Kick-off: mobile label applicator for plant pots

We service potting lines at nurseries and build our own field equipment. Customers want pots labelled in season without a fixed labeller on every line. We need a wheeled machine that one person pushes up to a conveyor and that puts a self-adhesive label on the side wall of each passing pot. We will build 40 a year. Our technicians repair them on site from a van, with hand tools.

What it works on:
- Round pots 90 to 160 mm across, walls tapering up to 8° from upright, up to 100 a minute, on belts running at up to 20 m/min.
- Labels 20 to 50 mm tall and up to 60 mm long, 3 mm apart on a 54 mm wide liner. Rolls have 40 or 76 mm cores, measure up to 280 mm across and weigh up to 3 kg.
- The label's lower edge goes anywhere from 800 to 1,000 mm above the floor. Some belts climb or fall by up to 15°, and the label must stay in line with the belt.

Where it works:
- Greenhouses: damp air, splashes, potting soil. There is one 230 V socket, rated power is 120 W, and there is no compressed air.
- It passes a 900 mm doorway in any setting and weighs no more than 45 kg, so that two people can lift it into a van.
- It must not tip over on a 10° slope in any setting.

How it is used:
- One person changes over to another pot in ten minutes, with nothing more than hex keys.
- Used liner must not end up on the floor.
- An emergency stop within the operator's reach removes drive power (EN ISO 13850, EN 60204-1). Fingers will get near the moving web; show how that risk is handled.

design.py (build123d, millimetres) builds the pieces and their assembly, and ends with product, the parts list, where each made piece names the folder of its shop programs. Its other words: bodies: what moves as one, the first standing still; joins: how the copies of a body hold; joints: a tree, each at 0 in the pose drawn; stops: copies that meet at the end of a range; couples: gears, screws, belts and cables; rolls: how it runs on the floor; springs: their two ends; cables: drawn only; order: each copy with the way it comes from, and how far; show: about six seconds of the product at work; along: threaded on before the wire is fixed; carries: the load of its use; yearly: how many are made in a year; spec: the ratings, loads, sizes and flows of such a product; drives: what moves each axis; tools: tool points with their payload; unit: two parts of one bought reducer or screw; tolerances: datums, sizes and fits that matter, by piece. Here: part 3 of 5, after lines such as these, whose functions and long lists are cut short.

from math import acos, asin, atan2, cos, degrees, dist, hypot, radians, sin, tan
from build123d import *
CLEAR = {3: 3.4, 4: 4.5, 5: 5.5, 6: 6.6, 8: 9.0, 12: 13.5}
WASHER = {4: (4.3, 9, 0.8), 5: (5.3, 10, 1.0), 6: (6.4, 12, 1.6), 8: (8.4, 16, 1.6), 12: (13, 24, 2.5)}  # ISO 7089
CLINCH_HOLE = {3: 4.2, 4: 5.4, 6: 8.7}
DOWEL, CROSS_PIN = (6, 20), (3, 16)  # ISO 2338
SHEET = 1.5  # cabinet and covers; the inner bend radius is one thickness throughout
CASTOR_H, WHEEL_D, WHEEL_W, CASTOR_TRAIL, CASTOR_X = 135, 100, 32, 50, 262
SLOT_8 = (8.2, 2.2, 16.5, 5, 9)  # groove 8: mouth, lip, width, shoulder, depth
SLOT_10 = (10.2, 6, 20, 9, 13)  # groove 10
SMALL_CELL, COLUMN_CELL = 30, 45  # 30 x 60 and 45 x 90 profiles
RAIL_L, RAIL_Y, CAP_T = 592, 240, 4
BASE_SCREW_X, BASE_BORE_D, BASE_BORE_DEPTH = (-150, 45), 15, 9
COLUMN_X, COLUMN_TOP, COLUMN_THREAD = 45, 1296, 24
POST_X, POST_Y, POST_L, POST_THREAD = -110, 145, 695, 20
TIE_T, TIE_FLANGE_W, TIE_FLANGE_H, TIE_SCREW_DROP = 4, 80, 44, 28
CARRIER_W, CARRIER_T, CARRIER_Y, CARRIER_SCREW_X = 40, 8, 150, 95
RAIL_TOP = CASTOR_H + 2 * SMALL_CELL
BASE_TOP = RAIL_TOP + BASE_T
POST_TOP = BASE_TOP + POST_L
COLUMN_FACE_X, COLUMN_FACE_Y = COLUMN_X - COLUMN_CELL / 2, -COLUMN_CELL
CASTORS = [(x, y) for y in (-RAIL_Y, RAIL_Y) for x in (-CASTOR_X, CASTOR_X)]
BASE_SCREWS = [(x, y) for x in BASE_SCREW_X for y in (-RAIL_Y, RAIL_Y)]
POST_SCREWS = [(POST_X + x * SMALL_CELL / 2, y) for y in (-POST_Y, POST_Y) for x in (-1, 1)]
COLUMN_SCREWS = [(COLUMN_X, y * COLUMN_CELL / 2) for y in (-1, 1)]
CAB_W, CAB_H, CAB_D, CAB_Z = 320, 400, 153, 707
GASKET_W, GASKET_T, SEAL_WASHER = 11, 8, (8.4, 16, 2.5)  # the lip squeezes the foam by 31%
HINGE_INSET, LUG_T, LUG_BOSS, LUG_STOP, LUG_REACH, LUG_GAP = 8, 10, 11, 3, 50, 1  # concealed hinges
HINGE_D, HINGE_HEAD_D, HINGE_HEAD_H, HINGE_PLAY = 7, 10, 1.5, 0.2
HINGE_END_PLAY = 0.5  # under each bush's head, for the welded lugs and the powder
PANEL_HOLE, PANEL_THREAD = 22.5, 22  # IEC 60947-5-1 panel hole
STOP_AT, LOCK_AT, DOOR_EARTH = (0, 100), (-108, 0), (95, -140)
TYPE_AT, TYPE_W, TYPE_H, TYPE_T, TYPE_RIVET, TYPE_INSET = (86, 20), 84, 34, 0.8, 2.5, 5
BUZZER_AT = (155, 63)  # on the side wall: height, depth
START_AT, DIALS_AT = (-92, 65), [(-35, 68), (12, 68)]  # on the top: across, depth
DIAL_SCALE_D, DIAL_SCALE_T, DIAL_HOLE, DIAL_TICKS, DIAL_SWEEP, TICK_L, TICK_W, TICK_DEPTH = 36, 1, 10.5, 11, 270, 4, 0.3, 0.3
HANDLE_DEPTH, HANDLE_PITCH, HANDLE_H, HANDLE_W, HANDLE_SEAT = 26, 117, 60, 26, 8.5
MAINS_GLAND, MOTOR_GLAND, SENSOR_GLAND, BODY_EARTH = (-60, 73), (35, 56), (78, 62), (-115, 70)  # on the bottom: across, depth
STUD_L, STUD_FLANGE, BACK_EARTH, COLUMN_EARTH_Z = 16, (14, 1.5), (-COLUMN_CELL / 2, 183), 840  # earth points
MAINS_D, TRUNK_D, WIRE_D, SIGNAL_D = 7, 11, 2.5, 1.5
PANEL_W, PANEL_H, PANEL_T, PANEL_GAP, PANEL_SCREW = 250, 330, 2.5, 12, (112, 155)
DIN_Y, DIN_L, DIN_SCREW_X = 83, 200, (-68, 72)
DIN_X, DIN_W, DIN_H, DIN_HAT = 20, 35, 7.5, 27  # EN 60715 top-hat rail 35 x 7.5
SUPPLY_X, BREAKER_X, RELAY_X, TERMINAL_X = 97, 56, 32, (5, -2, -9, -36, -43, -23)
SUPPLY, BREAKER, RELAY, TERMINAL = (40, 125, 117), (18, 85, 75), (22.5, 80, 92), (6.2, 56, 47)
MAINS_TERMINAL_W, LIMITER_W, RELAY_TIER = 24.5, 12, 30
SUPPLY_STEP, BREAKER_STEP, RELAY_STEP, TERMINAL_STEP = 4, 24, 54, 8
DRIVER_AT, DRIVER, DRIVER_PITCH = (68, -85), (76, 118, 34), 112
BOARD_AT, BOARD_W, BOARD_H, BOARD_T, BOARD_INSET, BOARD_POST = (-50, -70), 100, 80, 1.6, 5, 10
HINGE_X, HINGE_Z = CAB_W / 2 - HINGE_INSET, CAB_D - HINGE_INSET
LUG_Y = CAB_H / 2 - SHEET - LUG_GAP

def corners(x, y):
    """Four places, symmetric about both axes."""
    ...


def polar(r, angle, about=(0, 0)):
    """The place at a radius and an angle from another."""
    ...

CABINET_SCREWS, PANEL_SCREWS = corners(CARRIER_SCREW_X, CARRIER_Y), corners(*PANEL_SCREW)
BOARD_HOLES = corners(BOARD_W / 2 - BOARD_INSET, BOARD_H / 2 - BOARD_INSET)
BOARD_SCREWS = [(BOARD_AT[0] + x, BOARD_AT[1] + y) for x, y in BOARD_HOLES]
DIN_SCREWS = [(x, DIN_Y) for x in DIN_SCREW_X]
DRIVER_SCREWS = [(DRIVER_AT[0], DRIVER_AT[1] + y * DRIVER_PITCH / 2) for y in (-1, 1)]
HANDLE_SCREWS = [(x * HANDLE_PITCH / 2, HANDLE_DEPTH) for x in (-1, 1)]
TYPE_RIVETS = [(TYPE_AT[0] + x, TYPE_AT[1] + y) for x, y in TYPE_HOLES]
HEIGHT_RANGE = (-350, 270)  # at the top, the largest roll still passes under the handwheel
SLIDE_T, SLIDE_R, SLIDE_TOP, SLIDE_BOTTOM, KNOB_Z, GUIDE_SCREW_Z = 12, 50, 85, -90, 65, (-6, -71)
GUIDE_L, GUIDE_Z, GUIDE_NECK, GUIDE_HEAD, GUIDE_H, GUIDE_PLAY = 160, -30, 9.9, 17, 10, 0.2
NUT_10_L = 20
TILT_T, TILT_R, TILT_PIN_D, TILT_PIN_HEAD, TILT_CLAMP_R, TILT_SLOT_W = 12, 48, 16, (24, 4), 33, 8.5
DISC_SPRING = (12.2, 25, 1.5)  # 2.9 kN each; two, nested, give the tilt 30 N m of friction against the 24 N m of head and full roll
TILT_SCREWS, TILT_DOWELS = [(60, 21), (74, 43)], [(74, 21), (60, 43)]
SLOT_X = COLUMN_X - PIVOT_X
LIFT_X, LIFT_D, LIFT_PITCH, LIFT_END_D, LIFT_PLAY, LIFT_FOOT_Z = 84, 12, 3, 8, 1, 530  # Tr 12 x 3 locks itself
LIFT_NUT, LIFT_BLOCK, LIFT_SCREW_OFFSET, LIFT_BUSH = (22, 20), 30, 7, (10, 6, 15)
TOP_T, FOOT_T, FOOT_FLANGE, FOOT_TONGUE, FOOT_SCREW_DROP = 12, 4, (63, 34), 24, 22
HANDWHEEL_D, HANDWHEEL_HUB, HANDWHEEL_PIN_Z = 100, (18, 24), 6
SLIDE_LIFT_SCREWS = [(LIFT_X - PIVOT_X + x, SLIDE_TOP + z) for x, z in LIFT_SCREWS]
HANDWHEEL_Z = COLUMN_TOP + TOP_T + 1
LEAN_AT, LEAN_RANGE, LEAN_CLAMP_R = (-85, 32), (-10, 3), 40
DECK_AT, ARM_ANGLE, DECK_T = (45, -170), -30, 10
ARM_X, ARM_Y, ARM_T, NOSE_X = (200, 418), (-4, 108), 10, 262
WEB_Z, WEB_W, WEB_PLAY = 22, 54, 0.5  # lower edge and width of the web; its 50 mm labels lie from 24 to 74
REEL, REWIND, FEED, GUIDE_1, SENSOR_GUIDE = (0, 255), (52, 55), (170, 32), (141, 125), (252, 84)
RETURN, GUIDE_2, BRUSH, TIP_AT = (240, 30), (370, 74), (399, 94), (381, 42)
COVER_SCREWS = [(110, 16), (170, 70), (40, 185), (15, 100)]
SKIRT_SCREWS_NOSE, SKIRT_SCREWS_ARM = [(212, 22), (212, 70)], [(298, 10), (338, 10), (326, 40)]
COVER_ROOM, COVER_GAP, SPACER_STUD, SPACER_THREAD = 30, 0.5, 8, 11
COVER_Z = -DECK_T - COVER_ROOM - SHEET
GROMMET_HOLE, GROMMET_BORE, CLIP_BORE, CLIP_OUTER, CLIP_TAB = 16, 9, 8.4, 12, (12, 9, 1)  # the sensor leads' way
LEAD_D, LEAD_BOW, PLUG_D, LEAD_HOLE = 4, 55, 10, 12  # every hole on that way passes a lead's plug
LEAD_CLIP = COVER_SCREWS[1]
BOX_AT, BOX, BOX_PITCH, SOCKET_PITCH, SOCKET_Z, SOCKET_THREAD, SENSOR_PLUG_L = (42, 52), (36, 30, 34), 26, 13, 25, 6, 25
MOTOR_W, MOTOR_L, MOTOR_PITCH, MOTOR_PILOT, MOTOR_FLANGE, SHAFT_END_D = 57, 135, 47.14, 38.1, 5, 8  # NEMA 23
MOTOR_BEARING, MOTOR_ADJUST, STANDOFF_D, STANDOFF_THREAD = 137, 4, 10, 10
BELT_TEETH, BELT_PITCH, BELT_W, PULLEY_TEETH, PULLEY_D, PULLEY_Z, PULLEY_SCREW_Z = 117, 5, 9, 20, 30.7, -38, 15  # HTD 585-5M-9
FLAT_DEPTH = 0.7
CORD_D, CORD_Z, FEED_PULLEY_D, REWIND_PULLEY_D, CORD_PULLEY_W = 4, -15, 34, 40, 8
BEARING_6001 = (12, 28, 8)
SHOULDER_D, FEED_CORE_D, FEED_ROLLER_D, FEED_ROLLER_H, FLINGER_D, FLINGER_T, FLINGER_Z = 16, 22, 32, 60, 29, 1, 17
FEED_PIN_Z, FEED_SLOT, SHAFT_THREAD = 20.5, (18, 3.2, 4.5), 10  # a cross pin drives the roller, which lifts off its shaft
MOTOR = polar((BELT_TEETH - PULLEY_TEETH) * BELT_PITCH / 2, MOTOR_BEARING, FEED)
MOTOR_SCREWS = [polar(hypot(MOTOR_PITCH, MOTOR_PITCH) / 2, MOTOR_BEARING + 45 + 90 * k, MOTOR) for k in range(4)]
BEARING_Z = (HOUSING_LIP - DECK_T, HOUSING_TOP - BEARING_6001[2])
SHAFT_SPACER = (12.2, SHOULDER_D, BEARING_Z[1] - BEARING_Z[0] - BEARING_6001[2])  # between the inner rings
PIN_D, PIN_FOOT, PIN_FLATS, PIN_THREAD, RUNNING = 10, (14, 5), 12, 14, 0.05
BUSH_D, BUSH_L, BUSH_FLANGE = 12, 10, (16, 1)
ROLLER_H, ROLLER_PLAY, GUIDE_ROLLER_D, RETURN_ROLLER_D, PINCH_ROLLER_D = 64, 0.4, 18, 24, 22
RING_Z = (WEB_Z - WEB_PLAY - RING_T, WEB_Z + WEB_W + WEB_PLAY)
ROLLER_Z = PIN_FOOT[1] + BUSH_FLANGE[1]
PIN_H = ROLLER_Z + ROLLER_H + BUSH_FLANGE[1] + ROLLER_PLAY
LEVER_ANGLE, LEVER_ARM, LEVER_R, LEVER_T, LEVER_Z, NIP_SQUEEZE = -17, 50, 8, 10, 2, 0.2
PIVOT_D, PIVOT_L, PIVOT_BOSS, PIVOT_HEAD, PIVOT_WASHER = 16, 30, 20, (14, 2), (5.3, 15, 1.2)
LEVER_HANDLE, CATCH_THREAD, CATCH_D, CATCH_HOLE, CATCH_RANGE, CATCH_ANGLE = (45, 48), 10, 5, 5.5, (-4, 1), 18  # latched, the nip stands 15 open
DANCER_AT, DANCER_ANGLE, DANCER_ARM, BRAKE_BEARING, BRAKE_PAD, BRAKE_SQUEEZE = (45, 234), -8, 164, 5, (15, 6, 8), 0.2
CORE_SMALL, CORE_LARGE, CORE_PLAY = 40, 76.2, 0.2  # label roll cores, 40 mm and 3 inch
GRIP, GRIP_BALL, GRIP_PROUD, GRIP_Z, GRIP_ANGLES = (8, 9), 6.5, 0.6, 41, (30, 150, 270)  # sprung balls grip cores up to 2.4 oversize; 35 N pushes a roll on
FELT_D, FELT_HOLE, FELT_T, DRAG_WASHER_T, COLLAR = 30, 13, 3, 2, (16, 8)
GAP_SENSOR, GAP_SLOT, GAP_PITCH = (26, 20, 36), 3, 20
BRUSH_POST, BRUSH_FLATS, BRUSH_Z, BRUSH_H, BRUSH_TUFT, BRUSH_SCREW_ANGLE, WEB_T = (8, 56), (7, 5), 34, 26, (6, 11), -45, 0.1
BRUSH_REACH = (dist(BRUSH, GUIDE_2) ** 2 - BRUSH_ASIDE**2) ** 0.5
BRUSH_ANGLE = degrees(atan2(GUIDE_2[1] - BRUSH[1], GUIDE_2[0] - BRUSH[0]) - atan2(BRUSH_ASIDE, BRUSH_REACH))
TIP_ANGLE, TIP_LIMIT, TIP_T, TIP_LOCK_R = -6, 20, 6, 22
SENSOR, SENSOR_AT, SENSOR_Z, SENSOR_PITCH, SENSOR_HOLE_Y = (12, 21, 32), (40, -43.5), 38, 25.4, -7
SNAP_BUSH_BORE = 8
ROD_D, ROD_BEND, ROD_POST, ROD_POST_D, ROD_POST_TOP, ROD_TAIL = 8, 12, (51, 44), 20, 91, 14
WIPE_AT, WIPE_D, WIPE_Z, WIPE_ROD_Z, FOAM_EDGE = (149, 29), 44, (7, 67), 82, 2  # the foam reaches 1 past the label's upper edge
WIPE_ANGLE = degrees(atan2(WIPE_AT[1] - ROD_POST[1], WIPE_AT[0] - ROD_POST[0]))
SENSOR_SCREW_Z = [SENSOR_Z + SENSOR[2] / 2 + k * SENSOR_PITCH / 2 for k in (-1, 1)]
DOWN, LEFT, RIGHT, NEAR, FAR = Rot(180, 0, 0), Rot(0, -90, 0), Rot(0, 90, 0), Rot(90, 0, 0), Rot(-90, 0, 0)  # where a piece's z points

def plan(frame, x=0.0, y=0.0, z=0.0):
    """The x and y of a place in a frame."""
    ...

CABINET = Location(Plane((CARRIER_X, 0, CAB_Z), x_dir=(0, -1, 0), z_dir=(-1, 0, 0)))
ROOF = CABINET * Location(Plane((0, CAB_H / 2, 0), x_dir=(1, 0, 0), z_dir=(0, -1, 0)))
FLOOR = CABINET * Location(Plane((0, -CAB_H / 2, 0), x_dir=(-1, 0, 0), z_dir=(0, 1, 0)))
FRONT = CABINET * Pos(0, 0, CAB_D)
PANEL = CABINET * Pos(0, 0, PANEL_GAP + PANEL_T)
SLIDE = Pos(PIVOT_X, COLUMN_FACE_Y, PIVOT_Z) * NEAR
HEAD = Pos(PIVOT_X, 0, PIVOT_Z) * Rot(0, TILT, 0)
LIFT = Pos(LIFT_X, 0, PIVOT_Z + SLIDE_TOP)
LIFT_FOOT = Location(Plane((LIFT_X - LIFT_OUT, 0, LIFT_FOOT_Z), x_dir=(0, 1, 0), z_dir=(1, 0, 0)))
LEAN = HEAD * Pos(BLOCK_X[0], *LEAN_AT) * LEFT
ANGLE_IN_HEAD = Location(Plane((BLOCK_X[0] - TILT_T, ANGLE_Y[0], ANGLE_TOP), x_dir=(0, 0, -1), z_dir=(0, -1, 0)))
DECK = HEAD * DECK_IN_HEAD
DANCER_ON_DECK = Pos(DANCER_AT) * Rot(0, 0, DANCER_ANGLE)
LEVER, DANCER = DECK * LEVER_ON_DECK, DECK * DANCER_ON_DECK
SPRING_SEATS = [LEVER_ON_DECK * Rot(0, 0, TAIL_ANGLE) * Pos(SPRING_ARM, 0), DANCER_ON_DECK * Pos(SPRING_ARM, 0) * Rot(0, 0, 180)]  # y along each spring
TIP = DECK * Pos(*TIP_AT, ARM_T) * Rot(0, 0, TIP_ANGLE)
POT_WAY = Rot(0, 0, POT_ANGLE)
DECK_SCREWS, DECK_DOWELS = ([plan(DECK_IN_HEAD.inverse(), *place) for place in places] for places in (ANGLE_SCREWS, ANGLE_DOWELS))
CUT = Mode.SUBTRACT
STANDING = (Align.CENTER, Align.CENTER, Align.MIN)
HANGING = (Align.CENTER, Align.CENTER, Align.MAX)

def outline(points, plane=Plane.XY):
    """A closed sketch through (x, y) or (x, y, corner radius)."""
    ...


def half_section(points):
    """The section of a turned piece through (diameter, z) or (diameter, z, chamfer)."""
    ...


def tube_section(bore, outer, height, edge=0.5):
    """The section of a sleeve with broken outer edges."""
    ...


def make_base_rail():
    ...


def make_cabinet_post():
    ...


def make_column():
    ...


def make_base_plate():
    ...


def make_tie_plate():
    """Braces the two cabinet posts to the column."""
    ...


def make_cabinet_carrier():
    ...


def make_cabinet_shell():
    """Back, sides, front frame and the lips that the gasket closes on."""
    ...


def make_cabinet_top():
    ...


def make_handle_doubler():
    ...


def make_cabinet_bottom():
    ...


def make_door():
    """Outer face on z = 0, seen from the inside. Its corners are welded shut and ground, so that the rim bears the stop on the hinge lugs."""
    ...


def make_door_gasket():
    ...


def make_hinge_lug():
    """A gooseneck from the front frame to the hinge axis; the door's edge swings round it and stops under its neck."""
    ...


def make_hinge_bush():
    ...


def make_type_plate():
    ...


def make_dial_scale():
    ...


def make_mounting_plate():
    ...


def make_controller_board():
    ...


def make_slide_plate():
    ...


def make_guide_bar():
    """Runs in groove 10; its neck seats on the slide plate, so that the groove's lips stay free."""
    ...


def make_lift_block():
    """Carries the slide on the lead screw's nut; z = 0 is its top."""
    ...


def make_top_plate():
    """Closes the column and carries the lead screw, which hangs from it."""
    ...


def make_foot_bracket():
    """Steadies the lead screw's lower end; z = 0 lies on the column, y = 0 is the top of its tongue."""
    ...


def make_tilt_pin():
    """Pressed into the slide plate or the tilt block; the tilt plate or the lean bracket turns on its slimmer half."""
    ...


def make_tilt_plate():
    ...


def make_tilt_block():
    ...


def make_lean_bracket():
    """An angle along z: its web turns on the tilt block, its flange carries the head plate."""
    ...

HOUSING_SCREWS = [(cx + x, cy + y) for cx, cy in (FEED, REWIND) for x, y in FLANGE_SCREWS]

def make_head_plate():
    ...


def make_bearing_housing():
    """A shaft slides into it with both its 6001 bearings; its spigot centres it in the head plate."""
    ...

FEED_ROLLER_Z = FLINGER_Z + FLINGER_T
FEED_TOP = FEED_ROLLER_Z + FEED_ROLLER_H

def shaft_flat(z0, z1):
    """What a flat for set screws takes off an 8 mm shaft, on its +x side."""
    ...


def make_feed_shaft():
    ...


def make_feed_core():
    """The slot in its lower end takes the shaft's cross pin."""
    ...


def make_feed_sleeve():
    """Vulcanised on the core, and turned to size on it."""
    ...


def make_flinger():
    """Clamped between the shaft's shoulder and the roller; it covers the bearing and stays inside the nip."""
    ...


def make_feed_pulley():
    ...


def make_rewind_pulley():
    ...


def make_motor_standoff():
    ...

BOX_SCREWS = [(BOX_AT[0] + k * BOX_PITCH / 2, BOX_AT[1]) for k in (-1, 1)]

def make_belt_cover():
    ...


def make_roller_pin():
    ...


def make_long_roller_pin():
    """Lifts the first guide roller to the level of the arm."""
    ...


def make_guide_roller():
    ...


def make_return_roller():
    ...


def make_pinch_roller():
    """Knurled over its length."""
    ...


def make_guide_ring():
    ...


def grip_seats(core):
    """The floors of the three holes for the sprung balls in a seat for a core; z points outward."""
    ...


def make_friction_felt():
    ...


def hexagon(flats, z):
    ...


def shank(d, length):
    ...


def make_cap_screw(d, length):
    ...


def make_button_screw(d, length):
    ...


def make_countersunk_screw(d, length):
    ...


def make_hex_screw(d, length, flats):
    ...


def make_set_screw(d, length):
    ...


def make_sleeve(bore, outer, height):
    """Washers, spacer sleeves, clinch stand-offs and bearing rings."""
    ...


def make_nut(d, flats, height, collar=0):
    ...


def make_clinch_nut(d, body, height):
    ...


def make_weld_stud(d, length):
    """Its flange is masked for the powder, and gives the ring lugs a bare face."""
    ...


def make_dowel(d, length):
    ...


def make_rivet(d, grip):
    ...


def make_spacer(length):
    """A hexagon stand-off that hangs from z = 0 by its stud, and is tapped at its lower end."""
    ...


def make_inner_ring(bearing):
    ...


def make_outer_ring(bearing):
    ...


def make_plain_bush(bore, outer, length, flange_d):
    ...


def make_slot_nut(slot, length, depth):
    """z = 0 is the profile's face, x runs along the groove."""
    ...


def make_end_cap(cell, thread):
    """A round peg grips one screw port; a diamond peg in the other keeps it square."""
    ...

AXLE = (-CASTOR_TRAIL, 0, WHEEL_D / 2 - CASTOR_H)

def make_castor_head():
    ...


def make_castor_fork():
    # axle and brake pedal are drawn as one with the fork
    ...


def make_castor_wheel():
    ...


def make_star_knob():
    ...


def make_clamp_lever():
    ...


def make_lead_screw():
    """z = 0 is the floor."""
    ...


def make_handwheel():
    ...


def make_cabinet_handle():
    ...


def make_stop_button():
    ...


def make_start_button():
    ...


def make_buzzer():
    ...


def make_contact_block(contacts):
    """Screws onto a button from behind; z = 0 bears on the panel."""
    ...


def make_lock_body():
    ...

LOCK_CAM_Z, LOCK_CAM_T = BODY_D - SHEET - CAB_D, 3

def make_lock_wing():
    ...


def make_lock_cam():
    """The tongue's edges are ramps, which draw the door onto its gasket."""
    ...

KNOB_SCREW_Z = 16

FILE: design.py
def make_potentiometer():
    """z = 0 bears on the inside of the panel."""
    with BuildPart() as pot:
        revolve(half_section([(0, -18), (22, -18, 1), (22, 0), (10, 0), (10, 9), (6.05, 9), (6.05, -10), (0, -10)]), Axis.Z)
        with GridLocations(5, 0, 3, 1):
            with Locations((0, 0, -18)):
                Box(2.5, 0.6, 5, align=HANGING)
    return pot.part


def make_potentiometer_shaft():
    with BuildPart() as shaft:
        revolve(half_section([(0, -9.9), (6, -9.9), (6, 22, 0.5), (0, 22)]), Axis.Z)
    return shaft.part


def make_dial_knob():
    """Held on the potentiometer's shaft by a set screw; with a pointer rib."""
    with BuildPart() as knob:
        revolve(half_section([(0, 22), (6.04, 22), (6.04, 10), (19.5, 10), (19.5, 3.5), (23, 3.5), (23, 11), (20, 12), (19, 26, 1), (0, 26)]), Axis.Z)
        with Locations((0, 10, 11)):
            Box(1.5, 3, 13, align=STANDING)
        with Locations(Pos(0, 0, KNOB_SCREW_Z) * RIGHT):
            Cylinder(3 / 2, 12, align=STANDING, mode=CUT)
    return knob.part


def make_gland(thread, cable):
    with BuildPart() as gland:
        revolve(half_section([(0, -10), (thread, -10, 0.5), (thread, 0), (thread, 21), (thread + 2, 21), (cable + 4, 27), (0, 27)]), Axis.Z)
        extrude(hexagon(thread + 4, 0), 4)
        extrude(hexagon(thread + 4, 8), 13)
        Hole(cable / 2 + 0.1)
    return gland.part


def make_mains_plug():
    """CEE 7/7: two pins 4.8 across and 19 apart below z = 0, the cord's guard above."""
    with BuildPart() as plug:
        revolve(half_section([(0, 0), (36, 0, 1), (36, 18), (26, 24), (20, 36), (12, 40), (10, 50), (0, 50)]), Axis.Z)
        with GridLocations(19, 0, 2, 1):
            Cylinder(4.8 / 2, 19, align=HANGING)
    return plug.part


def make_din_rail():
    half = [(DIN_HAT / 2, 0), (DIN_HAT / 2, DIN_H - 1), (DIN_W / 2, DIN_H - 1), (DIN_W / 2, DIN_H), (DIN_HAT / 2 - 1, DIN_H), (DIN_HAT / 2 - 1, 1)]
    with BuildPart() as rail:
        extrude(outline(half + [(-y, z) for y, z in half[::-1]], Plane.YZ), DIN_L / 2, both=True)
        with Locations([(x - DIN_X, 0) for x in DIN_SCREW_X]):
            Hole(CLEAR[4] / 2)
    return rail.part


def din_unit(size, step, poles):
    """A device that snaps on the rail, with a row of terminal screws on each shoulder."""
    w, h, d = size
    half = [(DIN_W / 2 + 0.1, DIN_H), (DIN_W / 2 + 0.1, DIN_H - 1.05), (DIN_W / 2 - 0.6, DIN_H - 1.05), (DIN_W / 2 + 0.1, 3.5), (h / 2, 3.5), (h / 2, d - step), (h / 2 - 14, d - step), (h / 2 - 14, d)]
    with BuildPart() as unit:
        extrude(outline(half + [(-y, z) for y, z in half[::-1]], Plane.YZ), w / 2, both=True)
        with Locations((0, 0, d - step)):
            with GridLocations(w / (poles + 0.5), h - 14, poles, 2):
                Hole(2, 3)
    return unit.part


def make_power_supply():
    with BuildPart() as supply:
        add(din_unit(SUPPLY, SUPPLY_STEP, 4))
        with Locations((0, 0, SUPPLY[2] / 2)):  # vents
            with Locations([(0, y * SUPPLY[1] / 2, z) for y in (-1, 1) for z in range(-36, 37, 9)]):
                Box(SUPPLY[0] - 12, 3, 4, mode=CUT)
    return supply.part


def make_circuit_breaker():
    with BuildPart() as breaker:
        add(din_unit(BREAKER, BREAKER_STEP, 2))
        with Locations((0, 5, BREAKER[2])):
            Box(12, 8, 7, align=STANDING)
    return breaker.part


def make_stop_relay():
    """Two tiers of four terminals on each side."""
    w, h, d = RELAY
    with BuildPart() as relay:
        add(din_unit(RELAY, RELAY_STEP, 4))
        with Locations((0, 0, d - RELAY_STEP + RELAY_TIER)):
            with GridLocations(0, h - 38, 1, 2):
                Box(w, 10, d, align=STANDING, mode=CUT)
            with GridLocations(w / 4.5, h - 38, 4, 2):
                Hole(2, 3)
    return relay.part


def make_inrush_limiter():
    return din_unit((LIMITER_W, *TERMINAL[1:]), TERMINAL_STEP, 1)


def make_mains_terminal():
    return din_unit((MAINS_TERMINAL_W, *TERMINAL[1:]), TERMINAL_STEP, 3)


def make_terminal():
    return din_unit(TERMINAL, TERMINAL_STEP, 1)


def make_stepper_driver():
    w, h, d = DRIVER
    with BuildPart() as driver:
        Box(w, h + 4, 3, align=STANDING)
        Box(w, h - 16, d, align=STANDING)
        with Locations((-w / 2 - 4, 0, 14)):  # terminal plugs
            with GridLocations(0, 46, 1, 2):
                Box(8, 34, 12, align=STANDING)
        with Locations((w / 2, 0, d / 2 + 2)):  # fins
            with GridLocations(0, 8, 1, 12):
                Box(20, 4, d - 2, mode=CUT)
        with GridLocations(0, DRIVER_PITCH, 1, 2):
            Hole(CLEAR[4] / 2)
    return driver.part


# ---------------------------------------------------------------- bought units: head
def make_stepper_motor():
    """Its face on z = 0; terminal cap and gland at the back."""
    with BuildPart() as motor:
        with BuildSketch():
            RectangleRounded(MOTOR_W, MOTOR_W, 4)
        extrude(amount=-MOTOR_L)
        with BuildSketch(Plane.XY.offset(-MOTOR_FLANGE)):
            with GridLocations(MOTOR_PITCH + 8, MOTOR_PITCH + 8, 2, 2):
                RectangleRounded(18, 18, 5)
        extrude(amount=-MOTOR_L, mode=CUT)
        for z in (-16, -100, -112):  # seams of the end bells and the cap
            with BuildSketch(Plane.XY.offset(z)):
                Rectangle(MOTOR_W + 2, MOTOR_W + 2)
                Rectangle(MOTOR_W - 1, MOTOR_W - 1, mode=CUT)
            extrude(amount=0.8, mode=CUT)
        Cylinder(MOTOR_PILOT / 2, 1.6, align=STANDING)
        extrude(hexagon(22, -MOTOR_L), -18)
        with GridLocations(MOTOR_PITCH, MOTOR_PITCH, 2, 2):
            Hole(CLEAR[5] / 2)
        revolve(half_section([(0, 2), (SHAFT_END_D + 0.1, 2), (SHAFT_END_D + 0.1, -14), (35.4, -14), (35.4, -98), (0, -98)]), Axis.Z, mode=CUT)
    return motor.part


def make_stepper_rotor():
    with BuildPart() as rotor:
        revolve(half_section([(0, 21), (SHAFT_END_D, 21, 0.5), (SHAFT_END_D, -14.1), (35, -14.1), (35, -97.9), (0, -97.9)]), Axis.Z)
        add(shaft_flat(5, 21), mode=CUT)
    return rotor.part


def make_toothed_pulley():
    with BuildPart() as pulley:
        with BuildSketch(Plane.XY.offset(1)):
            Circle(PULLEY_D / 2)
            with PolarLocations(PULLEY_D / 2 - 0.6, PULLEY_TEETH):
                Circle(1.55, mode=CUT)
        extrude(amount=BELT_W + 1)
        with Locations((0, 0, 0), (0, 0, BELT_W + 2)):
            Cylinder(18, 1, align=STANDING)
        with Locations((0, 0, BELT_W + 3)):
            Cylinder(11, 6, align=STANDING)
        Hole(SHAFT_END_D / 2)
        with Locations(Pos(0, 0, PULLEY_SCREW_Z) * RIGHT):
            Cylinder(4 / 2, 12, align=STANDING, mode=CUT)
    return pulley.part


def make_toothed_belt():
    # without its teeth
    span = dist(FEED, MOTOR)
    with BuildPart() as belt:
        with BuildSketch():
            SlotCenterPoint((span / 2, 0), (span, 0), PULLEY_D + 3.4)
            SlotCenterPoint((span / 2, 0), (span, 0), PULLEY_D, mode=CUT)
        extrude(amount=BELT_W)
    return belt.part


def make_round_belt():
    span, a, b = dist(FEED, REWIND), FEED_PULLEY_D / 2, REWIND_PULLEY_D / 2
    lean = degrees(acos((a - b) / span))
    with BuildPart() as belt:
        with BuildLine() as path:
            Line(polar(a, lean), polar(b, lean, (span, 0)))
            ThreePointArc(polar(b, lean, (span, 0)), (span + b, 0), polar(b, -lean, (span, 0)))
            Line(polar(b, -lean, (span, 0)), polar(a, -lean))
            ThreePointArc(polar(a, -lean), (-a, 0), polar(a, lean))
        with BuildSketch(Plane(path.wire() @ 0, z_dir=path.wire() % 0)):
            Circle(CORD_D / 2 - 0.01)
        sweep()
    return belt.part


def make_shaft_collar():
    d, h = COLLAR
    with BuildPart() as collar:
        revolve(tube_section(SHAFT_END_D, d, h), Axis.Z)
        with Locations(Pos(0, 0, h / 2) * RIGHT):
            Cylinder(4 / 2, d, align=STANDING, mode=CUT)
    return collar.part


def make_grip_plunger():
    # the ball is drawn as one with its housing, as far in as the core pushes it
    d, length = GRIP
    with BuildPart() as plunger:
        revolve(half_section([(0, 0), (d + 0.08, 0, 0.5), (d + 0.08, length), (0, length)]), Axis.Z)
        with Locations((0, 0, length + GRIP_PROUD - GRIP_BALL / 2)):
            Sphere(GRIP_BALL / 2)
    return plunger.part


def make_brake_pad():
    d, h, stud = BRAKE_PAD
    with BuildPart() as pad:
        revolve(half_section([*shank(4, stud), (4, 0), (d, 0), (d, h, 0.5), (0, h)]), Axis.Z)
    return pad.part


def make_catch_body():
    """z = 0 bears on the lever; the pin's collar runs in its chamber."""
    bore = CATCH_D + RUNNING
    with BuildPart() as body:
        revolve(half_section([(0, -LEVER_T), (CATCH_THREAD, -LEVER_T, 0.6), (CATCH_THREAD, 12, 0.5), (0, 12)]), Axis.Z)
        extrude(hexagon(12, 0), 5)
        Hole(bore / 2)
        with Locations((0, 0, CATCH_RANGE[0])):
            Cylinder(7.2 / 2, CATCH_RANGE[1] - CATCH_RANGE[0] + 2, align=STANDING, mode=CUT)
    return body.part


def make_catch_pin():
    """Its knob is the lever's handle; its tip rides on the head plate until it drops into its hole."""
    tip, neck = -LEVER_T - LEVER_Z, 12.5 - CATCH_RANGE[0]
    with BuildPart() as pin:
        revolve(half_section([(0, tip), (CATCH_D, tip, 0.5), (CATCH_D, 0), (7, 0), (7, 2), (CATCH_D, 2), (CATCH_D, neck), (12, neck), (12, neck + 8),
                              (21, neck + 12), (21, neck + 17, 2), (0, neck + 17)]), Axis.Z)
    return pin.part


def make_grommet():
    """Its groove takes the sheet from z = 0 up."""
    flange = GROMMET_HOLE + 3
    with BuildPart() as grommet:
        revolve(half_section([(GROMMET_BORE, -2), (flange, -2, 1), (flange, 0), (GROMMET_HOLE, 0), (GROMMET_HOLE, SHEET), (flange - 1, SHEET), (GROMMET_HOLE - 1, SHEET + 2), (GROMMET_BORE, SHEET + 2)]), Axis.Z)
    return grommet.part


def make_snap_bush():
    """Goes round the product sensor's lead once the plug is through the hole; its rim lies on z = 0."""
    tight = LEAD_HOLE + 0.1
    with BuildPart() as bush:
        revolve(half_section([(SNAP_BUSH_BORE, -TIP_T - 1), (tight, -TIP_T - 1, 0.5), (tight, 0), (LEAD_HOLE + 2, 0), (LEAD_HOLE + 2, 1.2, 0.5), (SNAP_BUSH_BORE, 1.2)]), Axis.Z)
        Box(LEAD_HOLE, 0.5, 3 * TIP_T, align=(Align.MIN, Align.CENTER, Align.CENTER), mode=CUT)
    return bush.part


SOCKETS = [Pos(BOX[0] / 2, k * SOCKET_PITCH / 2, SOCKET_Z) * RIGHT for k in (-1, 1)]


def make_sensor_box():
    """Two sockets for the sensor leads and a gland for the trunk cable; z = 0 bears on the belt cover."""
    with BuildPart() as box:
        Box(*BOX, align=STANDING)
        fillet(box.edges().filter_by(Axis.Z), 4)
        with Locations((0, 0, BOX[2])):
            Cylinder(8, 10, align=STANDING)
        with Locations(SOCKETS):
            Hole(8 / 2, SOCKET_THREAD + 1)
        with Locations([(k * BOX_PITCH / 2, 0, BOX[2]) for k in (-1, 1)]):
            CounterBoreHole(CLEAR[3] / 2, 6.5 / 2, BOX[2] - 12)
    return box.part


def make_sensor_plug():
    with BuildPart() as plug:
        revolve(half_section([*shank(8, SOCKET_THREAD), (8, 0), (PLUG_D, 0), (PLUG_D, SENSOR_PLUG_L - 9), (6, SENSOR_PLUG_L), (0, SENSOR_PLUG_L)]), Axis.Z)
    return plug.part


def make_lead_clip():
    """A lined P-clip: its tab lies on z = 0 round the screw, its loop runs along x."""
    reach, width, t = CLIP_TAB
    with BuildPart() as clip:
        extrude(outline([(-width / 2, -width / 2, 3), (width / 2, -width / 2, 3), (width / 2, reach), (-width / 2, reach)]), t)
        with Locations(Pos(0, reach, CLIP_OUTER / 2) * RIGHT):
            Cylinder(CLIP_OUTER / 2, width)
            Hole(CLIP_BORE / 2)
        Hole(CLEAR[4] / 2)
    return clip.part


def make_gap_sensor():
    with BuildPart() as sensor:
        Box(*GAP_SENSOR, align=STANDING)
        chamfer(sensor.edges().group_by(Axis.Z)[-1], 1.5)
        with Locations((0, 0, WEB_Z - ARM_T - 1)):
            Box(GAP_SENSOR[0], GAP_SLOT, GAP_SENSOR[2], align=STANDING, mode=CUT)
        with GridLocations(GAP_PITCH, 0, 2, 1):
            Hole(3 / 2, 8)
    return sensor.part


def make_product_sensor():
    with BuildPart() as sensor:
        Box(*SENSOR, align=STANDING)
        with Locations((0, -SENSOR[1] / 2, SENSOR[2] / 2)):  # lens
            Box(8, 1, 18, mode=CUT)
        with Locations([Pos(0, SENSOR_HOLE_Y, z - SENSOR_Z) * RIGHT for z in SENSOR_SCREW_Z]):
            Hole(3 / 2)
    return sensor.part


BRUSH_SCREW = Pos(0, 0, BRUSH_H / 2) * Rot(0, 0, BRUSH_SCREW_ANGLE) * RIGHT


def make_drag_brush():
    """A clamp eye on z and a stock along x; the tuft stands square to the web and presses it on the second guide roller."""
    width, length = BRUSH_TUFT
    with BuildPart() as brush:
        with BuildSketch():
            Circle(7.5)
            add(outline([(0, -3), (BRUSH_REACH + width, -3, 2), (BRUSH_REACH + width, 3, 2), (0, 3)]))
            with Locations((BRUSH_REACH, length / 2)):
                Rectangle(width, length)  # the bristles as one block
            Circle(BRUSH_POST[0] / 2 + 0.05, mode=CUT)
        extrude(amount=BRUSH_H)
        with Locations(BRUSH_SCREW):
            Cylinder(4 / 2, 8, align=STANDING, mode=CUT)
    return brush.part


def make_thumb_screw(d, length):
    with BuildPart() as screw:
        revolve(half_section([*shank(d, length), (d, 0), (2 * d, 0), (2 * d, 3), (4 * d, 3), (4 * d, 9, 1), (0, 9)]), Axis.Z)
        with PolarLocations(2 * d + 0.4, 12):
            Cylinder(1, 10, align=STANDING, mode=CUT)
    return screw.part


def make_foam_roller(d, span):
    with BuildPart() as roller:
        revolve(outline([(ROD_D / 2 + 0.1, 0), (d / 2, 0, FOAM_EDGE), (d / 2, span[1] - span[0], FOAM_EDGE), (ROD_D / 2 + 0.1, span[1] - span[0])], Plane.XZ), Axis.Z)
    return roller.part


# ---------------------------------------------------------------- places that several copies share
def on(frame, places, z=0.0, turn=Location()):
    """A place for each (x, y) of a frame, at one height and turned one way."""
    return [frame * Pos(x, y, z) * turn for x, y in places]


def roof(place, height=0.0):
    """On the cabinet's top, z upward."""
    return ROOF * Pos(*place, -height) * DOWN


def floor(place, height=0.0):
    """On the cabinet's bottom, z inward."""
    return FLOOR * Pos(-place[0], place[1], height)


WORLD = Location()
FEED_AXIS, REWIND_AXIS, REEL_AXIS = on(DECK, (FEED, REWIND, REEL))
MOTOR_FACE = DECK * Pos(*MOTOR, -DECK_T - COVER_ROOM) * Rot(0, 0, MOTOR_BEARING)
LEVER_TOP = LEVER_Z + LEVER_T
PIVOTS, SEATS = [LEVER, DANCER], [DECK * seat for seat in SPRING_SEATS]
ROLLER_PINS = [*on(DECK, (GUIDE_1, GUIDE_2, SENSOR_GUIDE), ARM_T), DANCER * Pos(DANCER_ARM, 0, LEVER_TOP), DECK * Pos(*RETURN, ARM_T), LEVER * Pos(LEVER_ARM, 0, LEVER_TOP)]
RINGED = [GUIDE_1, GUIDE_2, SENSOR_GUIDE, plan(DANCER_ON_DECK, DANCER_ARM)]  # the last two guide the web's upper edge too
GRIPS = [REEL_AXIS * seat for core in (CORE_SMALL, CORE_LARGE) for seat in grip_seats(core)]
CATCH = LEVER * Pos(*LEVER_HANDLE, LEVER_TOP)
PULLEYS = [FEED_AXIS * Pos(0, 0, PULLEY_Z), DECK * Pos(*MOTOR, PULLEY_Z) * Rot(0, 0, MOTOR_BEARING)]
HOUSING_BEARINGS = [axis * Pos(0, 0, z) for axis in (FEED_AXIS, REWIND_AXIS) for z in BEARING_Z]
CARRIER_SCREWS = on(CABINET, corners(POST_Y, CARRIER_Y))
TIE_SCREWS = [Pos(COLUMN_FACE_X, y, POST_TOP - TIE_SCREW_DROP) * LEFT for _, y in COLUMN_SCREWS]
HEIGHT_STOPS = [SLIDE * Pos(SLOT_X, z) * Rot(0, 0, 90) for z in (GUIDE_Z - GUIDE_L / 2 + HEIGHT_RANGE[0] - NUT_10_L / 2, KNOB_Z + HEIGHT_RANGE[1] + NUT_10_L)]
HINGES = [CABINET * Pos(HINGE_X, k * (CAB_H / 2 + HINGE_END_PLAY), HINGE_Z) * turn for k, turn in ((1, FAR), (-1, NEAR))]
BUZZER = CABINET * Pos(CAB_W / 2, *BUZZER_AT) * RIGHT
EARTH_STUDS = [floor(BODY_EARTH, SHEET), FRONT * Pos(*DOOR_EARTH, -SHEET) * DOWN, CABINET * Pos(BACK_EARTH) * DOWN]
COLUMN_EARTH = Pos(COLUMN_FACE_X, COLUMN_CELL / 2, COLUMN_EARTH_Z) * LEFT
TILT_BACK, LEAN_BACK = SLIDE * Pos(0, 0, -TILT_T) * DOWN, LEAN * Pos(0, 0, TILT_T)
SPRING_STACKS = [(TILT_BACK, 2), (LEAN_BACK, 1)]
FOOT_SCREWS = on(LIFT_FOOT, [(y, -FOOT_SCREW_DROP) for _, y in COLUMN_SCREWS], 0, Rot(0, 0, 90))
HANDWHEEL = Pos(LIFT_X, 0, HANDWHEEL_Z)
SENSOR_WAY = TIP * POT_WAY
BRUSH_EYE = DECK * Pos(*BRUSH, BRUSH_Z) * Rot(0, 0, BRUSH_ANGLE)
WIPE_POST = TIP * Pos(ROD_POST) * Rot(0, 0, WIPE_ANGLE)
SENSOR_BOX = DECK * Pos(*BOX_AT, COVER_Z) * DOWN
MAINS_PLUG = SLIDE * Pos(-18, -98, 70) * FAR
FLAT_R = SHAFT_END_D / 2 - FLAT_DEPTH
BOARD = PANEL * Pos(*BOARD_AT, BOARD_POST - PANEL_T)

if __name__ == "__main__":
    rail, post, carrier, lug, hinge_bush = make_base_rail(), make_cabinet_post(), make_cabinet_carrier(), make_hinge_lug(), make_hinge_bush()
    rail_cap, nut_8, nut_10 = make_end_cap(SMALL_CELL, 8), make_slot_nut(SLOT_8, 18, 8), make_slot_nut(SLOT_10, NUT_10_L, 11)
    castor_head, castor_fork, castor_wheel = make_castor_head(), make_castor_fork(), make_castor_wheel()
    washer = {d: make_sleeve(*size) for d, size in WASHER.items()}
    panel_nut, large_washer, dowel, cross_pin = make_nut(PANEL_THREAD, 27, 5), make_sleeve(*PIVOT_WASHER), make_dowel(*DOWEL), make_dowel(*CROSS_PIN)
    housing, roller_bush, lift_bush = make_bearing_housing(), make_plain_bush(PIN_D, BUSH_D, BUSH_L, BUSH_FLANGE[0]), make_plain_bush(LIFT_END_D, *LIFT_BUSH)
    felt, outer_ring, inner_ring = make_friction_felt(), make_outer_ring(BEARING_6001), make_inner_ring(BEARING_6001)

    def copies(piece, places):
        return [place * piece for place in places]

    assembly = Compound(children=[
        Pos(0, 0, BASE_TOP) * make_base_plate(),  # Base plate-1
        *copies(rail, on(WORLD, [(0, -RAIL_Y), (0, RAIL_Y)], RAIL_TOP - SMALL_CELL, RIGHT)),  # Base rail
        *[Pos(k * RAIL_L / 2, y, RAIL_TOP - SMALL_CELL) * Rot(0, 90 * k, 0) * rail_cap for k in (-1, 1) for y in (-RAIL_Y, RAIL_Y)],  # Rail cap
        *copies(nut_8, on(WORLD, BASE_SCREWS, RAIL_TOP)),  # Base slot nut
        *copies(make_cap_screw(8, 14), on(WORLD, BASE_SCREWS, BASE_TOP - BASE_BORE_DEPTH)),  # Base screw
        *copies(nut_8, on(WORLD, CASTORS, CASTOR_H, DOWN)),  # Castor slot nut
        *copies(castor_head, on(WORLD, CASTORS, CASTOR_H)),  # Castor head
        *copies(castor_fork, on(WORLD, CASTORS, CASTOR_H)),  # Castor fork
        *copies(castor_wheel, on(WORLD, CASTORS, CASTOR_H, Pos(AXLE) * NEAR)),  # Castor wheel

        Pos(COLUMN_X, 0, BASE_TOP) * Rot(0, 0, 90) * make_column(),  # Column-1
        *copies(make_cap_screw(12, 35), on(WORLD, COLUMN_SCREWS, RAIL_TOP, DOWN)),  # Column screw
        *copies(post, on(WORLD, [(POST_X, -POST_Y), (POST_X, POST_Y)], BASE_TOP)),  # Cabinet post
        *copies(make_cap_screw(8, 30), on(WORLD, POST_SCREWS, RAIL_TOP, DOWN)),  # Post screw
        Pos(0, 0, POST_TOP) * make_tie_plate(),  # Tie plate-1
        *copies(make_button_screw(8, 20), on(WORLD, POST_SCREWS, POST_TOP + TIE_T)),  # Tie post screw
        *copies(nut_10, TIE_SCREWS),  # Tie slot nut
        *copies(make_button_screw(8, 16), [place * Pos(0, 0, TIE_T) for place in TIE_SCREWS]),  # Tie column screw
        COLUMN_EARTH * nut_10,  # Earth slot nut-1
        COLUMN_EARTH * washer[8],  # Contact washer-1
        COLUMN_EARTH * Pos(0, 0, WASHER[8][2]) * make_button_screw(8, 12),  # Earth screw-1
        *copies(carrier, on(CABINET, [(0, -CARRIER_Y), (0, CARRIER_Y)])),  # Cabinet carrier
        *copies(nut_8, [place * Pos(0, 0, -CARRIER_T) * Rot(0, 0, 90) for place in CARRIER_SCREWS]),  # Carrier slot nut
        *copies(make_countersunk_screw(8, 16), CARRIER_SCREWS),  # Carrier screw

        CABINET * make_cabinet_shell(),  # Cabinet shell-1
        ROOF * make_cabinet_top(),  # Cabinet top-1
        FLOOR * make_cabinet_bottom(),  # Cabinet bottom-1
        *[CABINET * Pos(HINGE_X, y, HINGE_Z) * NEAR * lug for y in (LUG_Y, LUG_T - LUG_Y)],  # Hinge lug
        *copies(make_sleeve(*SEAL_WASHER), on(CABINET, CABINET_SCREWS, SHEET)),  # Cabinet washer
        *copies(make_button_screw(8, 12), on(CABINET, CABINET_SCREWS, SHEET + SEAL_WASHER[2])),  # Cabinet screw
        *copies(make_sleeve(6, CLINCH_HOLE[6], PANEL_GAP), on(CABINET, PANEL_SCREWS)),  # Panel stand-off
        ROOF * Pos(0, HANDLE_DEPTH, SHEET) * make_handle_doubler(),  # Handle doubler-1
        roof((0, HANDLE_DEPTH)) * make_cabinet_handle(),  # Handle-1
        *copies(make_cap_screw(6, 16), [roof(place, HANDLE_SEAT) for place in HANDLE_SCREWS]),  # Handle screw
        roof(START_AT) * make_start_button(),  # Start button-1
        ROOF * Pos(*START_AT, SHEET) * make_contact_block(1),  # Start contact block-1
        *copies(make_potentiometer(), [roof(place, -SHEET) for place in DIALS_AT]),  # Potentiometer
        *copies(make_potentiometer_shaft(), [roof(place, -SHEET) for place in DIALS_AT]),  # Potentiometer shaft
        *copies(make_dial_knob(), [roof(place, -SHEET) for place in DIALS_AT]),  # Dial knob
        *copies(make_set_screw(3, 6), [roof(place, KNOB_SCREW_Z - SHEET) * Pos(3 + 6, 0) * RIGHT for place in DIALS_AT]),  # Knob set screw
        *copies(make_dial_scale(), [roof(place) for place in DIALS_AT]),  # Dial scale
        *copies(make_nut(10, 16, 5), [roof(place, DIAL_SCALE_T) for place in DIALS_AT]),  # Dial nut
        BUZZER * make_buzzer(),  # Buzzer-1
        BUZZER * Pos(0, 0, -SHEET) * DOWN * panel_nut,  # Buzzer nut-1
        floor(MAINS_GLAND) * DOWN * make_gland(16, MAINS_D),  # Mains gland-1
        floor(MAINS_GLAND, SHEET) * make_nut(16, 22, 5),  # Mains gland nut-1
        *copies(make_gland(20, TRUNK_D), [floor(place) * DOWN for place in (MOTOR_GLAND, SENSOR_GLAND)]),  # Trunk gland
        *copies(make_nut(20, 26, 5), [floor(place, SHEET) for place in (MOTOR_GLAND, SENSOR_GLAND)]),  # Trunk gland nut
        *copies(make_weld_stud(6, STUD_L), EARTH_STUDS),  # Earth stud
        *copies(washer[6], [place * Pos(0, 0, STUD_FLANGE[1]) for place in EARTH_STUDS]),  # Earth washer
        *copies(make_nut(6, 10, 5.2), [place * Pos(0, 0, STUD_FLANGE[1] + WASHER[6][2]) for place in EARTH_STUDS]),  # Earth nut

        CABINET * Pos(0, 0, PANEL_GAP) * make_mounting_plate(),  # Mounting plate-1
        *copies(make_button_screw(6, 12), on(PANEL, PANEL_SCREWS)),  # Panel screw
        *copies(make_clinch_nut(4, 7.9, 2), on(PANEL, DIN_SCREWS + DRIVER_SCREWS, -PANEL_T, DOWN)),  # Panel clinch nut
        PANEL * Pos(DIN_X, DIN_Y) * make_din_rail(),  # DIN rail-1
        *copies(make_button_screw(4, 6), on(PANEL, DIN_SCREWS, 1)),  # DIN rail screw
        PANEL * Pos(SUPPLY_X, DIN_Y) * make_power_supply(),  # Power supply-1
        PANEL * Pos(BREAKER_X, DIN_Y) * make_circuit_breaker(),  # Circuit breaker-1
        PANEL * Pos(RELAY_X, DIN_Y) * make_stop_relay(),  # Stop relay-1
        PANEL * Pos(TERMINAL_X[1], DIN_Y) * make_mains_terminal(),  # Mains terminal-1
        *copies(make_terminal(), on(PANEL, [(x, DIN_Y) for x in TERMINAL_X[3:5]])),  # Terminal
        PANEL * Pos(TERMINAL_X[5], DIN_Y) * make_inrush_limiter(),  # Inrush limiter-1
        PANEL * Pos(DRIVER_AT) * make_stepper_driver(),  # Stepper driver-1
        *copies(make_button_screw(4, 8), on(PANEL, DRIVER_SCREWS, 3)),  # Driver screw
        *copies(make_sleeve(3, CLINCH_HOLE[3], BOARD_POST), on(PANEL, BOARD_SCREWS, -PANEL_T)),  # Board stand-off
        BOARD * make_controller_board(),  # Controller board-1
        *copies(make_button_screw(3, 10), on(BOARD, BOARD_HOLES, BOARD_T)),  # Board screw

        FRONT * Rot(0, 180, 0) * make_door(),  # Door-1
        FRONT * Pos(0, 0, -SHEET) * DOWN * make_door_gasket(),  # Door gasket-1
        FRONT * Pos(TYPE_AT) * make_type_plate(),  # Type plate-1
        *copies(make_rivet(TYPE_RIVET, TYPE_T + SHEET), on(FRONT, TYPE_RIVETS, TYPE_T)),  # Type plate rivet
        *copies(hinge_bush, HINGES),  # Hinge bush
        *copies(make_button_screw(4, 10), [place * Pos(0, 0, HINGE_HEAD_H) for place in HINGES]),  # Hinge screw
        FRONT * Pos(STOP_AT) * make_sleeve(PANEL_HOLE, 90, 1),  # Stop legend-1
        FRONT * Pos(*STOP_AT, 1) * make_stop_button(),  # Emergency stop button-1
        FRONT * Pos(*STOP_AT, -SHEET) * DOWN * make_contact_block(2),  # Stop contact block-1
        FRONT * Pos(LOCK_AT) * make_lock_body(),  # Lock body-1
        FRONT * Pos(LOCK_AT) * make_lock_wing(),  # Lock wing-1
        FRONT * Pos(*LOCK_AT, -SHEET) * DOWN * panel_nut,  # Lock nut-1
        FRONT * Pos(*LOCK_AT, LOCK_CAM_Z) * make_lock_cam(),  # Lock cam-1
        FRONT * Pos(*LOCK_AT, LOCK_CAM_Z - LOCK_CAM_T) * DOWN * make_button_screw(5, 10),  # Lock cam screw-1

        SLIDE * make_slide_plate(),  # Slide plate-1
        SLIDE * Pos(SLOT_X, GUIDE_Z) * Rot(0, 0, 90) * make_guide_bar(),  # Guide bar-1
        *copies(make_button_screw(6, 20), on(SLIDE, [(SLOT_X, z) for z in GUIDE_SCREW_Z], SLIDE_T)),  # Guide screw
        SLIDE * Pos(SLOT_X, KNOB_Z) * Rot(0, 0, 90) * nut_10,  # Clamp slot nut-1
        SLIDE * Pos(SLOT_X, KNOB_Z, SLIDE_T) * washer[8],  # Knob washer-1
        SLIDE * Pos(SLOT_X, KNOB_Z, SLIDE_T + WASHER[8][2]) * make_star_knob(),  # Height knob-1
        *copies(nut_10, HEIGHT_STOPS),  # Height stop
        *copies(make_set_screw(8, 12), [place * Pos(0, 0, 12 - SLOT_10[4]) for place in HEIGHT_STOPS]),  # Height stop screw
        MAINS_PLUG * make_mains_plug(),  # Mains plug-1
        LIFT * make_lift_block(),  # Lift block-1
        *copies(make_button_screw(6, 25), on(SLIDE, SLIDE_LIFT_SCREWS, SLIDE_T)),  # Lift block screw
        LIFT * Pos(0, 0, -LIFT_BLOCK) * make_sleeve(LIFT_D + 0.1, LIFT_NUT[0] + 0.03, LIFT_NUT[1]),  # Lift nut-1
        Pos(LIFT_X, 0) * make_lead_screw(),  # Lead screw-1
        Pos(0, 0, COLUMN_TOP + TOP_T) * make_top_plate(),  # Top plate-1
        *copies(make_countersunk_screw(12, 30), on(WORLD, COLUMN_SCREWS, COLUMN_TOP + TOP_T)),  # Top plate screw
        *copies(lift_bush, [Pos(LIFT_X, 0, z) * turn for z, turn in ((COLUMN_TOP, WORLD), (COLUMN_TOP + TOP_T, DOWN), (LIFT_FOOT_Z, DOWN))]),  # Lift bush
        LIFT_FOOT * make_foot_bracket(),  # Foot bracket-1
        *copies(nut_10, FOOT_SCREWS),  # Foot slot nut
        *copies(make_button_screw(8, 16), [place * Pos(0, 0, FOOT_T) for place in FOOT_SCREWS]),  # Foot screw
        HANDWHEEL * make_handwheel(),  # Handwheel-1
        HANDWHEEL * Pos(-CROSS_PIN[1] / 2, 0, HANDWHEEL_PIN_Z) * RIGHT * cross_pin,  # Handwheel pin-1
        *copies(make_tilt_pin(), [back * Pos(0, 0, -TILT_T - SLIDE_T) for back, _ in SPRING_STACKS]),  # Tilt pin
        *copies(washer[12], [TILT_BACK, LEAN_BACK]),  # Tilt washer
        *copies(make_sleeve(*DISC_SPRING), [back * Pos(0, 0, WASHER[12][2] + k * DISC_SPRING[2]) for back, count in SPRING_STACKS for k in range(count)]),  # Disc spring
        *copies(make_nut(12, 18, 10.8, 3.6), [back * Pos(0, 0, WASHER[12][2] + count * DISC_SPRING[2]) for back, count in SPRING_STACKS]),  # Tilt nut
        TILT_BACK * Pos(0, TILT_CLAMP_R) * washer[8],  # Lever washer-1
        TILT_BACK * Pos(0, TILT_CLAMP_R, WASHER[8][2]) * Rot(0, 0, 90) * make_clamp_lever(),  # Tilt clamp lever-1
        HEAD * Pos(0, COLUMN_FACE_Y + TILT_T) * NEAR * make_tilt_plate(),  # Tilt plate-1
        HEAD * make_tilt_block(),  # Tilt block-1
        *copies(make_cap_screw(8, 25), [HEAD * Pos(x, COLUMN_FACE_Y + TILT_T, z) * FAR for x, z in TILT_SCREWS]),  # Tilt screw
        *copies(dowel, [HEAD * Pos(x, COLUMN_FACE_Y - DOWEL[1] / 2, z) * FAR for x, z in TILT_DOWELS]),  # Tilt dowel
        HEAD * ANGLE_IN_HEAD * make_lean_bracket(),  # Lean bracket-1
        LEAN_BACK * Pos(0, -LEAN_CLAMP_R) * washer[8],  # Lean washer-1
        LEAN_BACK * Pos(0, -LEAN_CLAMP_R, WASHER[8][2]) * make_cap_screw(8, 25),  # Lean screw-1

        DECK * make_head_plate(),  # Head plate-1
        *copies(make_button_screw(6, 20), on(DECK, DECK_SCREWS)),  # Head plate screw
        *copies(dowel, on(DECK, DECK_DOWELS, -DOWEL[1] - 1)),  # Head plate dowel
        *copies(housing, [FEED_AXIS, REWIND_AXIS]),  # Bearing housing
        *copies(make_countersunk_screw(4, 10), on(DECK, HOUSING_SCREWS)),  # Housing screw
        *copies(outer_ring, HOUSING_BEARINGS),  # Shaft bearing outer
        *copies(inner_ring, HOUSING_BEARINGS),  # Shaft bearing inner
        *copies(make_sleeve(*SHAFT_SPACER), on(DECK, (FEED, REWIND), BEARING_Z[0] + BEARING_6001[2])),  # Shaft spacer
        FEED_AXIS * make_feed_shaft(),  # Feed shaft-1
        FEED_AXIS * Pos(0, 0, FLINGER_Z) * make_flinger(),  # Flinger-1
        FEED_AXIS * Pos(-CROSS_PIN[1] / 2, 0, FEED_PIN_Z) * RIGHT * cross_pin,  # Feed pin-1
        FEED_AXIS * Pos(0, 0, FEED_ROLLER_Z) * make_feed_core(),  # Feed roller core-1
        FEED_AXIS * Pos(0, 0, FEED_ROLLER_Z) * make_feed_sleeve(),  # Feed roller sleeve-1
        FEED_AXIS * Pos(0, 0, FEED_TOP) * large_washer,  # Feed roller washer-1
        FEED_AXIS * Pos(0, 0, FEED_TOP + PIVOT_WASHER[2]) * make_button_screw(5, 10),  # Feed roller screw-1
        FEED_AXIS * Pos(0, 0, CORD_Z) * make_feed_pulley(),  # Feed pulley-1
        REWIND_AXIS * Pos(0, 0, CORD_Z) * make_rewind_pulley(),  # Rewind pulley-1
        *copies(make_set_screw(3, 10), on(DECK, (FEED, REWIND), CORD_Z, Pos(FLAT_R + 10, 0) * RIGHT)),  # Round pulley set screw
        FEED_AXIS * Pos(0, 0, CORD_Z) * Rot(0, 0, degrees(atan2(REWIND[1] - FEED[1], REWIND[0] - FEED[0]))) * make_round_belt(),  # Round belt-1
        MOTOR_FACE * make_stepper_motor(),  # Stepper motor-1
        MOTOR_FACE * make_stepper_rotor(),  # Stepper rotor-1
        *copies(make_motor_standoff(), on(DECK, MOTOR_SCREWS, -DECK_T - COVER_ROOM)),  # Motor stand-off
        *copies(make_cap_screw(5, 14), on(DECK, MOTOR_SCREWS, -DECK_T - COVER_ROOM - MOTOR_FLANGE, DOWN)),  # Motor screw
        *copies(washer[5], on(DECK, MOTOR_SCREWS)),  # Tension washer
        *copies(make_hex_screw(5, 20, 8), on(DECK, MOTOR_SCREWS, WASHER[5][2])),  # Tension screw
        *copies(make_toothed_pulley(), PULLEYS),  # Toothed pulley
        *copies(make_set_screw(4, 6), [place * Pos(FLAT_R + 6, 0, PULLEY_SCREW_Z) * RIGHT for place in PULLEYS]),  # Toothed pulley set screw
        FEED_AXIS * Pos(0, 0, PULLEY_Z + 1.5) * Rot(0, 0, MOTOR_BEARING) * make_toothed_belt(),  # Toothed belt-1
        DECK * Pos(0, 0, COVER_Z) * make_belt_cover(),  # Belt cover-1
        *copies(make_spacer(COVER_ROOM), on(DECK, COVER_SCREWS, -DECK_T) + on(DECK, SKIRT_SCREWS_ARM)),  # Long spacer
        *copies(make_cap_screw(4, 10), [DECK * Pos(*at, COVER_Z - CLIP_TAB[2] * (at == LEAD_CLIP)) * DOWN for at in COVER_SCREWS]),  # Cover screw
        *copies(make_clinch_nut(3, 6.3, 1.5), on(DECK, BOX_SCREWS, COVER_Z + SHEET)),  # Sensor box nut
        DECK * Pos(*LEAD_CLIP, COVER_Z) * DOWN * make_lead_clip(),  # Lead clip-1
        SENSOR_BOX * make_sensor_box(),  # Sensor box-1
        *copies(make_sensor_plug(), [SENSOR_BOX * socket for socket in SOCKETS]),  # Sensor plug
        *copies(make_cap_screw(3, 16), on(DECK, BOX_SCREWS, COVER_Z - 12, DOWN)),  # Sensor box screw

        DECK * Pos(GUIDE_1) * make_long_roller_pin(),  # Long roller pin-1
        *copies(make_roller_pin(), ROLLER_PINS[1:]),  # Roller pin
        *copies(make_guide_roller(), [place * Pos(0, 0, ROLLER_Z) for place in ROLLER_PINS[:4]]),  # Guide roller
        ROLLER_PINS[4] * Pos(0, 0, ROLLER_Z) * make_return_roller(),  # Return roller-1
        ROLLER_PINS[5] * Pos(0, 0, ROLLER_Z) * make_pinch_roller(),  # Pinch roller-1
        *copies(roller_bush, [place * end for place in ROLLER_PINS for end in (Pos(0, 0, ROLLER_Z), Pos(0, 0, ROLLER_Z + ROLLER_H) * DOWN)]),  # Roller bush
        *copies(make_guide_ring(), on(DECK, RINGED, RING_Z[0]) + on(DECK, RINGED[2:], RING_Z[1])),  # Guide ring
        *copies(washer[6], [place * Pos(0, 0, PIN_H) for place in ROLLER_PINS]),  # Roller washer
